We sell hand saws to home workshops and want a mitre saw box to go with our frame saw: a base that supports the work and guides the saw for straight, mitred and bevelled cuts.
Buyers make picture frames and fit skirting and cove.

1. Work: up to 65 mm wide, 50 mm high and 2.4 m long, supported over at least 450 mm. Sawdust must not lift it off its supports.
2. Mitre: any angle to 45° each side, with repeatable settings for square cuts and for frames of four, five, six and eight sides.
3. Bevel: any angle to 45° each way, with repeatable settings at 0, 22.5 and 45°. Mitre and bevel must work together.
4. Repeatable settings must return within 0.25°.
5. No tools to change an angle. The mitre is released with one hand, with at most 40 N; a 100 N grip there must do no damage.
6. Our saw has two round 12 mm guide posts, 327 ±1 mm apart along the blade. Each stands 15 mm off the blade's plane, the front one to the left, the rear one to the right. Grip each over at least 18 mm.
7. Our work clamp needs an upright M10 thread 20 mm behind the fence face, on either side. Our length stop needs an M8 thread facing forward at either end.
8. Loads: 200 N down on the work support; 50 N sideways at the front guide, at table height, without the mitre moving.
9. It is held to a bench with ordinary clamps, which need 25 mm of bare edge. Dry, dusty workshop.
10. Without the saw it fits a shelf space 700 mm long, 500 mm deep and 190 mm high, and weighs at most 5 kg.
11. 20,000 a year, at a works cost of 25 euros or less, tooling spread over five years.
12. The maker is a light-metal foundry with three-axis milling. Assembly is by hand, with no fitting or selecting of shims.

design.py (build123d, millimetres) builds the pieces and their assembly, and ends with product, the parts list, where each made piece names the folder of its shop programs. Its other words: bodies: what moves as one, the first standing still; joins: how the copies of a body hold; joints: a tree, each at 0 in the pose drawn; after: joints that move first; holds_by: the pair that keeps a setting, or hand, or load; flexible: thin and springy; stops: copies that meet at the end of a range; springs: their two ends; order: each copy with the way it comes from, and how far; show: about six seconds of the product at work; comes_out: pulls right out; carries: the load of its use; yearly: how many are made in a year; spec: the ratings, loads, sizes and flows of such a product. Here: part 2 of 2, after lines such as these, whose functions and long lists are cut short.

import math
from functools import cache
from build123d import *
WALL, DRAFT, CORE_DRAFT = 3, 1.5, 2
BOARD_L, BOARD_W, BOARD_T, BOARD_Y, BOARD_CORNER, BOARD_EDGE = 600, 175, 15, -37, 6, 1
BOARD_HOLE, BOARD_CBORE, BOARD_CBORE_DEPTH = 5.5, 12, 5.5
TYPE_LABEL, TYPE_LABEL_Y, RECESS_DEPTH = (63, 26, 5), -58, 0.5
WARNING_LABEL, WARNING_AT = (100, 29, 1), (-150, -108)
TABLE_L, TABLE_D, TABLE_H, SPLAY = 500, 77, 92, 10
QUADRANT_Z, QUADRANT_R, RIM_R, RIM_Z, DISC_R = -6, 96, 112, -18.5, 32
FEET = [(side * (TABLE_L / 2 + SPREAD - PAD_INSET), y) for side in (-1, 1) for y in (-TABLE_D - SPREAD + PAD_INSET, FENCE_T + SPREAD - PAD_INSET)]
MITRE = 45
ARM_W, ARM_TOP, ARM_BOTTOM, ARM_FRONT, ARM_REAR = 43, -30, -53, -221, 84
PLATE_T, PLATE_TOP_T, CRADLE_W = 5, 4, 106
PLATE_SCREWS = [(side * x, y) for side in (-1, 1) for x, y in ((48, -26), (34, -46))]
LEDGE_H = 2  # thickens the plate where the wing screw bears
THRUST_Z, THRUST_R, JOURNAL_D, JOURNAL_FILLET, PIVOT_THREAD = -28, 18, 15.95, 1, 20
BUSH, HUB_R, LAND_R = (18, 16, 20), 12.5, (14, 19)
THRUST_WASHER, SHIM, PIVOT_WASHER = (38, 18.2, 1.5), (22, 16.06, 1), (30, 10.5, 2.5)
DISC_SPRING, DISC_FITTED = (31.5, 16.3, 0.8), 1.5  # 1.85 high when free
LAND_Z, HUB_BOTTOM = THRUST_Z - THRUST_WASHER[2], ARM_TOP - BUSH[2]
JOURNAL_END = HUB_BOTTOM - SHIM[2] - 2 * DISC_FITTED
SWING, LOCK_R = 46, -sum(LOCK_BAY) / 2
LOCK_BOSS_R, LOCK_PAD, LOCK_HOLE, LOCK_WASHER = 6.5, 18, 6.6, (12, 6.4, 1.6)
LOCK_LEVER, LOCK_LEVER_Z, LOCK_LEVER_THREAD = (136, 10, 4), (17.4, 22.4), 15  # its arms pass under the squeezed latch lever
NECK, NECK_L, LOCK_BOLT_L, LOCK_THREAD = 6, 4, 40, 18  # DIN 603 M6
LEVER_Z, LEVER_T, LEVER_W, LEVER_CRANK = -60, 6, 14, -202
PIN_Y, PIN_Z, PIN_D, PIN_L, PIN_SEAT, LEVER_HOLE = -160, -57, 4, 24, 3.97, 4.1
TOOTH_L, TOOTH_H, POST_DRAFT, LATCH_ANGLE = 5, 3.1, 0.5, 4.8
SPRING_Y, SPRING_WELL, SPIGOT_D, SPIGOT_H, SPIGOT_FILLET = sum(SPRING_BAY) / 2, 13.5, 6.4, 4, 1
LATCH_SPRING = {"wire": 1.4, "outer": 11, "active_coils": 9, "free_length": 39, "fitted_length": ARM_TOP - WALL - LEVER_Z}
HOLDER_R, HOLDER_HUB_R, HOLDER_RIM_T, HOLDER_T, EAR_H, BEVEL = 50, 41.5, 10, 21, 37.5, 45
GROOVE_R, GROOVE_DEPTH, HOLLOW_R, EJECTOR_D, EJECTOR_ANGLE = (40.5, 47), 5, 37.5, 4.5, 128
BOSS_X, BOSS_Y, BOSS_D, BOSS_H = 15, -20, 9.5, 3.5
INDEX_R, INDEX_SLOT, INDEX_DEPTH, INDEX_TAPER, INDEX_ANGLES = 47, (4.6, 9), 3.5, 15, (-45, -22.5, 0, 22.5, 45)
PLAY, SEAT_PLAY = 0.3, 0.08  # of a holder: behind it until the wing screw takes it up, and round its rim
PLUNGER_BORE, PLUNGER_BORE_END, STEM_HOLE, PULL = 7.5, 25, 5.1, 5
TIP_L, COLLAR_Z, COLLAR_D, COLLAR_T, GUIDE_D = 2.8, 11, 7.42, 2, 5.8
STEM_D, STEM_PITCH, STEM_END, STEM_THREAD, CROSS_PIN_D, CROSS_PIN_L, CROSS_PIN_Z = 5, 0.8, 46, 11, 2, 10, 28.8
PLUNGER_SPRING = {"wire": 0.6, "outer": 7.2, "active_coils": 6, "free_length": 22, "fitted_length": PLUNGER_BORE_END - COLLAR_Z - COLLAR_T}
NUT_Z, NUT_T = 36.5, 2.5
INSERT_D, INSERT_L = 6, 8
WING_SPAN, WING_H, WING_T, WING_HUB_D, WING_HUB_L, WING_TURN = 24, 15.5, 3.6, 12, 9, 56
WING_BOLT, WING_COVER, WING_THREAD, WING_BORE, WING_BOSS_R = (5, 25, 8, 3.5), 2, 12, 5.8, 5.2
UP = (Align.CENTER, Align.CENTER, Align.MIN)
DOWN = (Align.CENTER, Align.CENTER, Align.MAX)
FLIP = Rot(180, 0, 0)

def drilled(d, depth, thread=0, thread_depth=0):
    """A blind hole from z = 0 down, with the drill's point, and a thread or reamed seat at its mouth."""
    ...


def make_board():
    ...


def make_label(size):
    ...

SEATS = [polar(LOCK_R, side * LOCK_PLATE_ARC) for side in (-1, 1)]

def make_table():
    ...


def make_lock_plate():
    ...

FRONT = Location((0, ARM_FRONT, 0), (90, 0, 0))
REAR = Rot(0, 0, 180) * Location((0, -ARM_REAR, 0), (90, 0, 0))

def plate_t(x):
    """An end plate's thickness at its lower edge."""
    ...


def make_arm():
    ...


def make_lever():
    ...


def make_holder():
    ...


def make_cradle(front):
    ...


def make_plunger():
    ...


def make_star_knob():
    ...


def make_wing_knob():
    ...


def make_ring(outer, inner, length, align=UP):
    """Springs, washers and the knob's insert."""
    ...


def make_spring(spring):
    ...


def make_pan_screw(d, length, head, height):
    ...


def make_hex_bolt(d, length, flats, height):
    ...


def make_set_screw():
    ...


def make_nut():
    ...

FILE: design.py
def make_lock_bolt():
    with BuildPart() as bolt:
        with BuildSketch(Plane.XZ):
            with BuildLine():
                RadiusArc((0, 3.5), (8, 0), 10.9)
                Polyline((8, 0), (2.68, 0), (2.68, LOCK_THREAD - LOCK_BOLT_L), (3, LOCK_THREAD - LOCK_BOLT_L), (3, 0.6 - LOCK_BOLT_L),
                         (2.4, -LOCK_BOLT_L), (0, -LOCK_BOLT_L), (0, 3.5))
            make_face()
        revolve(axis=Axis.Z)
        Box(NECK, NECK, NECK_L, align=DOWN)
    return bolt.part


def make_lock_lever():
    """Its hub's face is at z = 0, the arms are at the far end."""
    near, far = LOCK_LEVER_Z
    with BuildPart() as lever:
        with BuildSketch(Plane.XY.offset(near)):
            RectangleRounded(*LOCK_LEVER)
        extrude(amount=far - near, taper=DRAFT)
        fillet(lever.edges().group_by(Axis.Z)[0] + lever.edges().group_by(Axis.Z)[-1], 1)
        with BuildSketch(Plane.XZ):
            Polygon((0, 0), (6.5, 0), (7.5, near), (7.3, far), (0, far), align=None)
        revolve(axis=Axis.Z)
        add(FLIP * drilled(5, LOCK_LEVER_THREAD + 2.5, 6, LOCK_LEVER_THREAD), mode=Mode.SUBTRACT)
    return lever.part


def make_dowel(d, length):
    with BuildPart() as pin:
        Cylinder(d / 2, length, align=UP)
        chamfer(pin.edges().filter_by(GeomType.CIRCLE), d / 10)
    return pin.part


def make_disc_spring():
    outer, inner, t = DISC_SPRING
    with BuildPart() as disc:
        with BuildSketch(Plane.XZ):
            Polygon((outer / 2, 0), (outer / 2, t), (inner / 2, DISC_FITTED), (inner / 2, DISC_FITTED - t), align=None)
        revolve(axis=Axis.Z)
    return disc.part


def make_spring_pin(d, length, wall, taper, slot):
    with BuildPart() as pin:
        Cylinder(d / 2, length, align=DOWN)
        chamfer(pin.edges().filter_by(GeomType.CIRCLE), taper, wall / 2)
        Cylinder(d / 2 - wall, length, align=DOWN, mode=Mode.SUBTRACT)
        with Locations((0, -d / 2)):
            Box(slot, d, length, align=DOWN, mode=Mode.SUBTRACT)
    return pin.part


TOP = Pos(0, 0, BOARD_T + TABLE_H)
ARM = TOP * Rot(0, 0, MITRE)
ENDS = [ARM * FRONT, ARM * REAR]
PLUNGERS = [end * Pos(0, -INDEX_R) for end in ENDS]
LOCK = ARM * Pos(0, -LOCK_R)

if __name__ == "__main__":
    holder, wing_knob, wing_bolt, set_screw = make_holder(), make_wing_knob(), make_hex_bolt(*WING_BOLT), make_set_screw()
    plunger, plunger_spring, cross_pin = make_plunger(), make_spring(PLUNGER_SPRING), make_spring_pin(CROSS_PIN_D, CROSS_PIN_L, 0.4, 0.45, 0.24)
    jam_nut, star_knob, insert, disc_spring = make_nut(), make_star_knob(), make_ring(INSERT_D, STEM_D, INSERT_L, DOWN), make_disc_spring()
    board_screw, board_washer, plate_screw = make_pan_screw(5, 20, 9.5, 3.7), make_ring(10, 5.3, 1), make_pan_screw(4, 14, 8, 3.1)
    lock_plate_screw = make_pan_screw(5, 10, 9.5, 3.7)
    wings = [end * Pos(BOSS_X, BOSS_Y, LEDGE_H + WING_BOLT[1]) * Rot(0, 0, WING_TURN) for end in ENDS]
    screw_seats = [Pos(x, y, (PLATE_T - PLATE_TOP_T) * (1 - (y - 4) / ARM_BOTTOM) - plate_t(x)) * FLIP for x, y in PLATE_SCREWS]

    assembly = Compound(children=[
        Location() * make_board(),  # Board-1
        TOP * make_table(),  # Table-1
        *[Pos(x, y, BOARD_CBORE_DEPTH) * FLIP * board_washer for x, y in FEET],  # Board washer
        *[Pos(x, y, BOARD_CBORE_DEPTH - 1) * FLIP * board_screw for x, y in FEET],  # Board screw
        TOP * Pos(0, TYPE_LABEL_Y, QUADRANT_Z - RECESS_DEPTH) * make_label(TYPE_LABEL),  # Type label-1
        Pos(*WARNING_AT, BOARD_T) * make_label(WARNING_LABEL),  # Warning label-1
        TOP * Pos(0, 0, JOURNAL_END - PIVOT_WASHER[2]) * FLIP * make_hex_bolt(10, 20, 16, 6.4),  # Pivot screw-1
        TOP * Pos(0, 0, JOURNAL_END) * FLIP * make_ring(*PIVOT_WASHER),  # Pivot washer-1
        TOP * Pos(0, 0, LAND_Z) * make_ring(*THRUST_WASHER),  # Thrust washer-1
        ARM * Pos(0, 0, HUB_BOTTOM) * make_ring(*BUSH),  # Pivot bush-1
        ARM * Pos(0, 0, HUB_BOTTOM - SHIM[2]) * make_ring(*SHIM),  # Shim ring-1
        *[ARM * Pos(0, 0, JOURNAL_END + DISC_FITTED) * Rot(turn, 0, 0) * disc_spring for turn in (0, 180)],  # Disc spring
        TOP * Pos(0, 0, LAND_Z) * make_lock_plate(),  # Lock plate-1
        *[TOP * Pos(x, y, LAND_Z) * FLIP * lock_plate_screw for x, y in SEATS],  # Lock plate screw
        LOCK * Pos(0, 0, THRUST_Z) * make_lock_bolt(),  # Lock bolt-1
        LOCK * Pos(0, 0, ARM_BOTTOM) * FLIP * make_ring(*LOCK_WASHER),  # Lock washer-1
        LOCK * Pos(0, 0, ARM_BOTTOM - LOCK_WASHER[2]) * FLIP * Rot(0, 0, 45) * make_lock_lever(),  # Lock lever-1
        ARM * make_arm(),  # Swing arm-1
        ARM * make_lever(),  # Latch lever-1
        ARM * Pos(-PIN_L / 2, PIN_Y, PIN_Z) * Rot(0, 90, 0) * make_dowel(PIN_D, PIN_L),  # Lever pin-1
        ARM * Pos(0, SPRING_Y, LEVER_Z) * make_spring(LATCH_SPRING),  # Latch spring-1
        ENDS[0] * make_cradle(True),  # Front cradle-1
        ENDS[1] * make_cradle(False),  # Rear cradle-1
        *[end * seat * plate_screw for end in ENDS for seat in screw_seats],  # Cradle screw
        *[end * Pos(0, 0, PLAY) * holder for end in ENDS],  # Guide holder
        *[end * Pos(-BOSS_X, BOSS_Y, PLAY + HOLDER_T + BOSS_H) * set_screw for end in ENDS],  # Post screw
        *[place * wing_bolt for place in wings],  # Wing bolt
        *[place * Pos(0, 0, -WING_COVER) * wing_knob for place in wings],  # Wing knob
        *[place * plunger for place in PLUNGERS],  # Plunger
        *[place * Pos(0, 0, COLLAR_Z + COLLAR_T) * plunger_spring for place in PLUNGERS],  # Plunger spring
        *[place * Pos(0, -CROSS_PIN_L / 2, CROSS_PIN_Z) * Rot(90, 0, 0) * cross_pin for place in PLUNGERS],  # Cross pin
        *[place * Pos(0, 0, NUT_Z) * jam_nut for place in PLUNGERS],  # Jam nut
        *[place * Pos(0, 0, NUT_Z + NUT_T) * star_knob for place in PLUNGERS],  # Star knob
        *[place * Pos(0, 0, NUT_Z + NUT_T) * FLIP * insert for place in PLUNGERS],  # Knob insert
    ])


def at(place, *point):
    return list((place * Pos(*point)).position)


def way(place, *direction):
    return list((place * Pos(*direction)).position - place.position)


def copies(name, first, last):
    return [f"{name}-{k}" for k in range(first, last + 1)]


def at_both_ends(moves):
    return {f"{side} {joint}": value for side in ("front", "rear") for joint, value in moves.items()}


OUT = [way(end, 0, 0, 1) for end in ENDS]
IN = [way(end, 0, 0, -1) for end in ENDS]
BELOW, ABOVE = [0, 0, -1], [0, 0, 1]
SIDES = list(zip((1, 2), ("front", "rear"), ENDS, PLUNGERS, OUT, IN))
product = {
    "name": "Compound mitre saw base",
    "yearly": 20000,
    "pieces": {
        "Board": {"folder": "board", "material": "MDF", "finish": "oak"},  # faced with oak-pattern foil
        "Table": {"folder": "table", "material": "aluminium A380", "finish": "#454644 paint"},  # lands and fence are milled bright
        "Swing arm": {"folder": "swing_arm", "material": "aluminium A380", "finish": "#454644 paint"},
        "Front cradle": {"folder": "front_cradle", "material": "aluminium A380", "finish": "#454644 paint"},
        "Rear cradle": {"folder": "rear_cradle", "material": "aluminium A380", "finish": "#454644 paint"},
        "Guide holder": {"folder": "guide_holder", "material": "zinc", "finish": "zinc"},
        "Lock plate": {"folder": "lock_plate", "material": "steel DC01", "finish": "zinc steel"},
        "Latch lever": {"folder": "latch_lever", "material": "zinc", "finish": "black paint"},
        "Lock lever": {"folder": "lock_lever", "material": "zinc", "finish": "zinc",
                       "threads": [{"male": False, "d": 6, "pitch": 1, "from": [0, 0, 0], "to": [0, 0, LOCK_LEVER_THREAD]}]},
        "Latch spring": {"folder": "latch_spring", "material": "spring steel", "finish": "blackened steel"},
        "Plunger": {"folder": "plunger", "material": "bolt steel 23MnB4", "finish": "zinc steel",
                    "threads": [{"male": True, "d": STEM_D, "pitch": STEM_PITCH, "from": [0, 0, STEM_END - STEM_THREAD], "to": [0, 0, STEM_END]}]},
        "Plunger spring": {"folder": "plunger_spring", "material": "spring steel", "finish": "blackened steel"},
        "Star knob": {"folder": "star_knob", "material": "PA6-GF30", "finish": "black plastic"},
        "Wing knob": {"folder": "wing_knob", "material": "PA6-GF30", "finish": "black plastic"},
        "Type label": {"folder": "type_label", "material": "PET", "finish": "white plastic"},
        "Warning label": {"folder": "warning_label", "material": "PET", "finish": "#f6d515 plastic"},
        "Board screw": {"bought": "ISO7045 M5x20"},
        "Board washer": {"bought": "ISO7089 M5"},
        "Cradle screw": {"bought": "ISO7045 M4x14 8.8"},
        "Post screw": {"bought": "ISO4026 M5x8"},
        "Wing bolt": {"bought": "ISO4017 M5x25"},
        "Jam nut": {"bought": "ISO4035 M5"},
        "Knob insert": {"bought": "INSERT M5x8"},
        "Lock plate screw": {"bought": "ISO7045 M5x10"},
        "Lock washer": {"bought": "ISO7089 M6"},
        "Pivot screw": {"bought": "ISO4017 M10x20"},
        "Lever pin": {"bought": "ISO2338 4x24"},
        "Lock bolt": {"bought": "carriage bolt M6 x 40, DIN 603, class 8.8, zinc plated", "material": "zinc steel", "finish": "zinc steel", "grams": 10.4,
                      "threads": [{"male": True, "d": 6, "pitch": 1, "from": [0, 0, -LOCK_BOLT_L], "to": [0, 0, LOCK_THREAD - LOCK_BOLT_L]}]},
        "Pivot bush": {"bought": "wrapped composite bush 16 x 18 x 20", "material": "mild steel strip with sintered bronze and PTFE lining",
                       "finish": "tin-plated steel", "grams": 8},
        "Thrust washer": {"bought": "ptfe washer 18.2 x 38 x 1.5", "material": "PTFE", "finish": "white plastic", "grams": 2.9},
        "Pivot washer": {"bought": "large or penny washer ISO7093 M10, 30 x 2.5, zinc steel", "material": "mild steel", "finish": "zinc steel", "grams": 12.2},
        "Shim ring": {"bought": "shim ring 16 x 22 x 1, steel, DIN 988", "material": "steel strip, cold rolled", "finish": "steel", "grams": 1.4},
        "Disc spring": {"bought": "disc spring DIN 2093 C, 31.5 x 16.3 x 0.8, 687 N", "material": "spring steel 51CrV4", "finish": "phosphated, dark grey", "grams": 3.6},
        "Cross pin": {"bought": "slotted spring pin ISO 8752 2 x 10, heavy duty, 2.82 kN", "material": "spring steel", "finish": "oiled spring steel", "grams": 0.146, "flexible": True},
    },

    "bodies": {
        "base": ["Board-1", "Table-1"],
        "arm": ["Swing arm-1", "Pivot bush-1", "Shim ring-1", *copies("Disc spring", 1, 2), "Lock bolt-1", "Lock washer-1", "Lever pin-1", "Latch spring-1",
                "Front cradle-1", "Rear cradle-1", *copies("Plunger spring", 1, 2), *copies("Cradle screw", 1, 8)],
        "lever": ["Latch lever-1"],
        "lock lever": ["Lock lever-1"],
        **{f"{side} {body}": [f"{name}-{k}" for name in names] for k, side, *_ in SIDES for body, names in (
            ("holder", ["Guide holder", "Post screw"]),
            ("plunger", ["Plunger", "Cross pin", "Jam nut", "Star knob", "Knob insert"]),
            ("wing screw", ["Wing bolt", "Wing knob"]))},
    },
    "joins": [["Type label-1", "Table-1", "glue"], ["Warning label-1", "Board-1", "glue"], ["Lever pin-1", "Swing arm-1", "press"],
              ["Pivot bush-1", "Swing arm-1", "press"],  # the bush is sold oversize
              *[join for k in (1, 2) for join in (
                  [f"Cross pin-{k}", f"Plunger-{k}", "press"],  # the spring pin is 0.3 larger when free
                  [f"Star knob-{k}", f"Knob insert-{k}", "overmould"],  # the insert is knurled
                  [f"Wing knob-{k}", f"Wing bolt-{k}", "overmould"])]],
    "joints": [
        {"name": "mitre", "type": "hinge", "on": "base", "moves": "arm", "at": at(TOP, 0, 0, (ARM_TOP + HUB_BOTTOM) / 2), "axis": ABOVE,
         "range": [-SWING - MITRE, SWING - MITRE], "after": {"latch": LATCH_ANGLE, "mitre lock": 180}, "holds_by": ["Swing arm-1", "Lock plate-1"]},
        {"name": "mitre lock", "type": "screw", "on": "arm", "moves": "lock lever", "at": at(LOCK, 0, 0, ARM_BOTTOM - LOCK_WASHER[2]), "axis": BELOW,
         "pitch": 1, "range": [0, 14 * 360], "comes_out": True},
        {"name": "latch", "type": "hinge", "on": "arm", "moves": "lever", "at": at(ARM, 0, PIN_Y, PIN_Z), "axis": way(ARM, -1, 0, 0), "range": [0, LATCH_ANGLE]},
        *[joint for k, side, end, place, out, _ in SIDES for joint in (
            {"name": f"{side} index", "type": "turn-slide", "on": "arm", "moves": f"{side} plunger", "at": at(place, 0, 0, COLLAR_Z), "axis": out,
             "range": {"slide": [0, PULL]}, "after": {f"{side} index.slide": PULL}},
            {"name": f"{side} bevel", "type": "hinge", "on": "arm", "moves": f"{side} holder", "at": at(end, 0, 0, GROOVE_DEPTH), "axis": out,
             "range": [-BEVEL, BEVEL], "after": {f"{side} index.slide": PULL, f"{side} clamp": 180}, "holds_by": [f"Wing bolt-{k}", "Swing arm-1"]},
            {"name": f"{side} clamp", "type": "screw", "on": f"{side} holder", "moves": f"{side} wing screw", "at": at(end, BOSS_X, BOSS_Y, HOLDER_T),
             "axis": out, "pitch": 0.8, "range": [0, 25 * 360], "comes_out": True})],
    ],
    "stops": [
        *[{"joint": "mitre", "at": end * SWING - MITRE, "between": ["Lock bolt-1", "Lock plate-1"]} for end in (-1, 1)],
        {"joint": "mitre lock", "at": 0, "between": ["Lock lever-1", "Lock washer-1"]},
        {"joint": "latch", "at": 0, "between": ["Latch lever-1", "Table-1"]},
        {"joint": "latch", "at": LATCH_ANGLE, "between": ["Latch lever-1", "Front cradle-1"]},
        *[stop for k, side, *_ in SIDES for stop in (
            {"joint": f"{side} index.slide", "at": 0, "between": [f"Plunger-{k}", f"Guide holder-{k}"]},
            {"joint": f"{side} index.slide", "at": PULL, "between": [f"Plunger-{k}", f"{side.title()} cradle-1"]},
            *[{"joint": f"{side} bevel", "at": end * BEVEL, "between": [f"Guide holder-{k}", f"{side.title()} cradle-1"]} for end in (-1, 1)],
            {"joint": f"{side} clamp", "at": 0, "between": [f"Wing bolt-{k}", "Swing arm-1"]})],
    ],
    "springs": [
        {"copy": "Latch spring-1", "from": ["lever", at(ARM, 0, SPRING_Y, LEVER_Z)], "to": ["arm", at(ARM, 0, SPRING_Y, ARM_TOP - WALL)]},
        *[{"copy": f"Plunger spring-{k}", "from": [f"{side} plunger", at(place, 0, 0, COLLAR_Z + COLLAR_T)], "to": ["arm", at(place, 0, 0, PLUNGER_BORE_END)]}
          for k, side, _, place, *_ in SIDES],
    ],
    "order": [
        {"put": ["Table-1"]},
        {"group": "arm", "steps": [
            {"put": ["Swing arm-1"]},
            {"put": ["Pivot bush-1"], "from": ABOVE, "travel": 25},
            {"put": ["Latch spring-1"], "from": BELOW, "travel": 30},
            {"put": ["Latch lever-1"], "from": BELOW, "travel": 45},
            {"put": ["Lever pin-1"], "from": way(ARM, 1, 0, 0), "travel": 40},
            *[step for k, side, _, _, out, back in SIDES for step in (
                {"group": f"holder {k}", "steps": [
                    {"put": [f"Guide holder-{k}"]},
                    {"put": [f"Post screw-{k}"], "from": out, "travel": 15}]},
                {"put": [f"@holder {k}"], "from": out, "travel": 20},
                {"group": f"cradle {k}", "steps": [
                    {"put": [f"{side.title()} cradle-1"]},
                    {"put": [f"Plunger spring-{k}"], "from": back, "travel": 30},
                    {"put": [f"Plunger-{k}"], "from": back, "travel": 50},
                    {"put": [f"Cross pin-{k}"], "from": BELOW, "travel": 20},
                    {"put": [f"Jam nut-{k}"], "from": out, "travel": 15},
                    {"group": f"knob {k}", "steps": [  # the knob is moulded over the insert
                        {"put": [f"Knob insert-{k}"]}, {"put": [f"Star knob-{k}"], "from": out, "travel": 12}]},
                    {"put": [f"@knob {k}"], "from": out, "travel": 15}]},
                {"put": [f"@cradle {k}"], "from": out, "travel": 45},
                {"put": copies("Cradle screw", 4 * k - 3, 4 * k), "from": back, "travel": 20},
                {"group": f"wing screw {k}", "steps": [  # the knob is moulded over the bolt
                    {"put": [f"Wing bolt-{k}"]}, {"put": [f"Wing knob-{k}"], "from": out, "travel": 15}]},
                {"put": [f"@wing screw {k}"], "from": out, "travel": 30})],
            {"put": ["Lock plate-1"], "from": ABOVE, "travel": 20},
            {"put": ["Lock bolt-1"], "from": ABOVE, "travel": 45},
            {"put": ["Lock washer-1"], "from": BELOW, "travel": 20},
            {"put": ["Lock lever-1"], "from": BELOW, "travel": 20}]},
        {"put": ["Thrust washer-1"], "from": BELOW, "travel": 70},
        {"put": ["@arm"], "from": BELOW, "travel": 140},
        *[{"put": [copy], "from": BELOW, "travel": 60} for copy in ("Shim ring-1", *copies("Disc spring", 1, 2), "Pivot washer-1", "Pivot screw-1")],
        {"put": copies("Lock plate screw", 1, 2), "from": BELOW, "travel": 70},
        {"put": ["Board-1"], "from": BELOW, "travel": 30},
        {"put": copies("Board washer", 1, 4), "from": BELOW, "travel": 15},
        {"put": copies("Board screw", 1, 4), "from": BELOW, "travel": 30},
        {"put": ["Type label-1", "Warning label-1"], "from": ABOVE, "travel": 20},
    ],
    "show": [
        {"move": {"mitre lock": 180, "latch": LATCH_ANGLE}, "seconds": 0.4},
        {"move": {"mitre": -2 * MITRE}, "seconds": 1.5},
        {"move": {"mitre": -MITRE}, "seconds": 0.8},
        {"move": {"mitre lock": 0, "latch": 0}, "seconds": 0.3},
        {"move": at_both_ends({"index.slide": PULL, "clamp": 180}), "seconds": 0.5},
        {"move": at_both_ends({"index.turn": 90}), "seconds": 0.3},
        {"move": {"front bevel": -BEVEL, "rear bevel": BEVEL}, "seconds": 0.9},
        {"move": {"front bevel": BEVEL, "rear bevel": -BEVEL}, "seconds": 1.3},
        {"move": at_both_ends({"index.turn": 0}), "seconds": 0.3},
        {"move": at_both_ends({"index.slide": 0, "clamp": 0}), "seconds": 0.5},
    ],
    "carries": [{"on": ["Table-1"], "newtons": 200}],
    "spec": {"size": [BOARD_L, None, 150], "grams": 4300, "mates": [["Table-1", "M10"], ["Table-1", "M8"]],
             "loads": [{"on": "Front cradle-1", "newtons": 50, "way": way(ARM, -1, 0, 0)}, {"joint": "latch", "newtons": 100},
                       {"joint": "front clamp", "newton_metres": 1.5}, {"joint": "mitre lock", "newton_metres": 2}]},
}
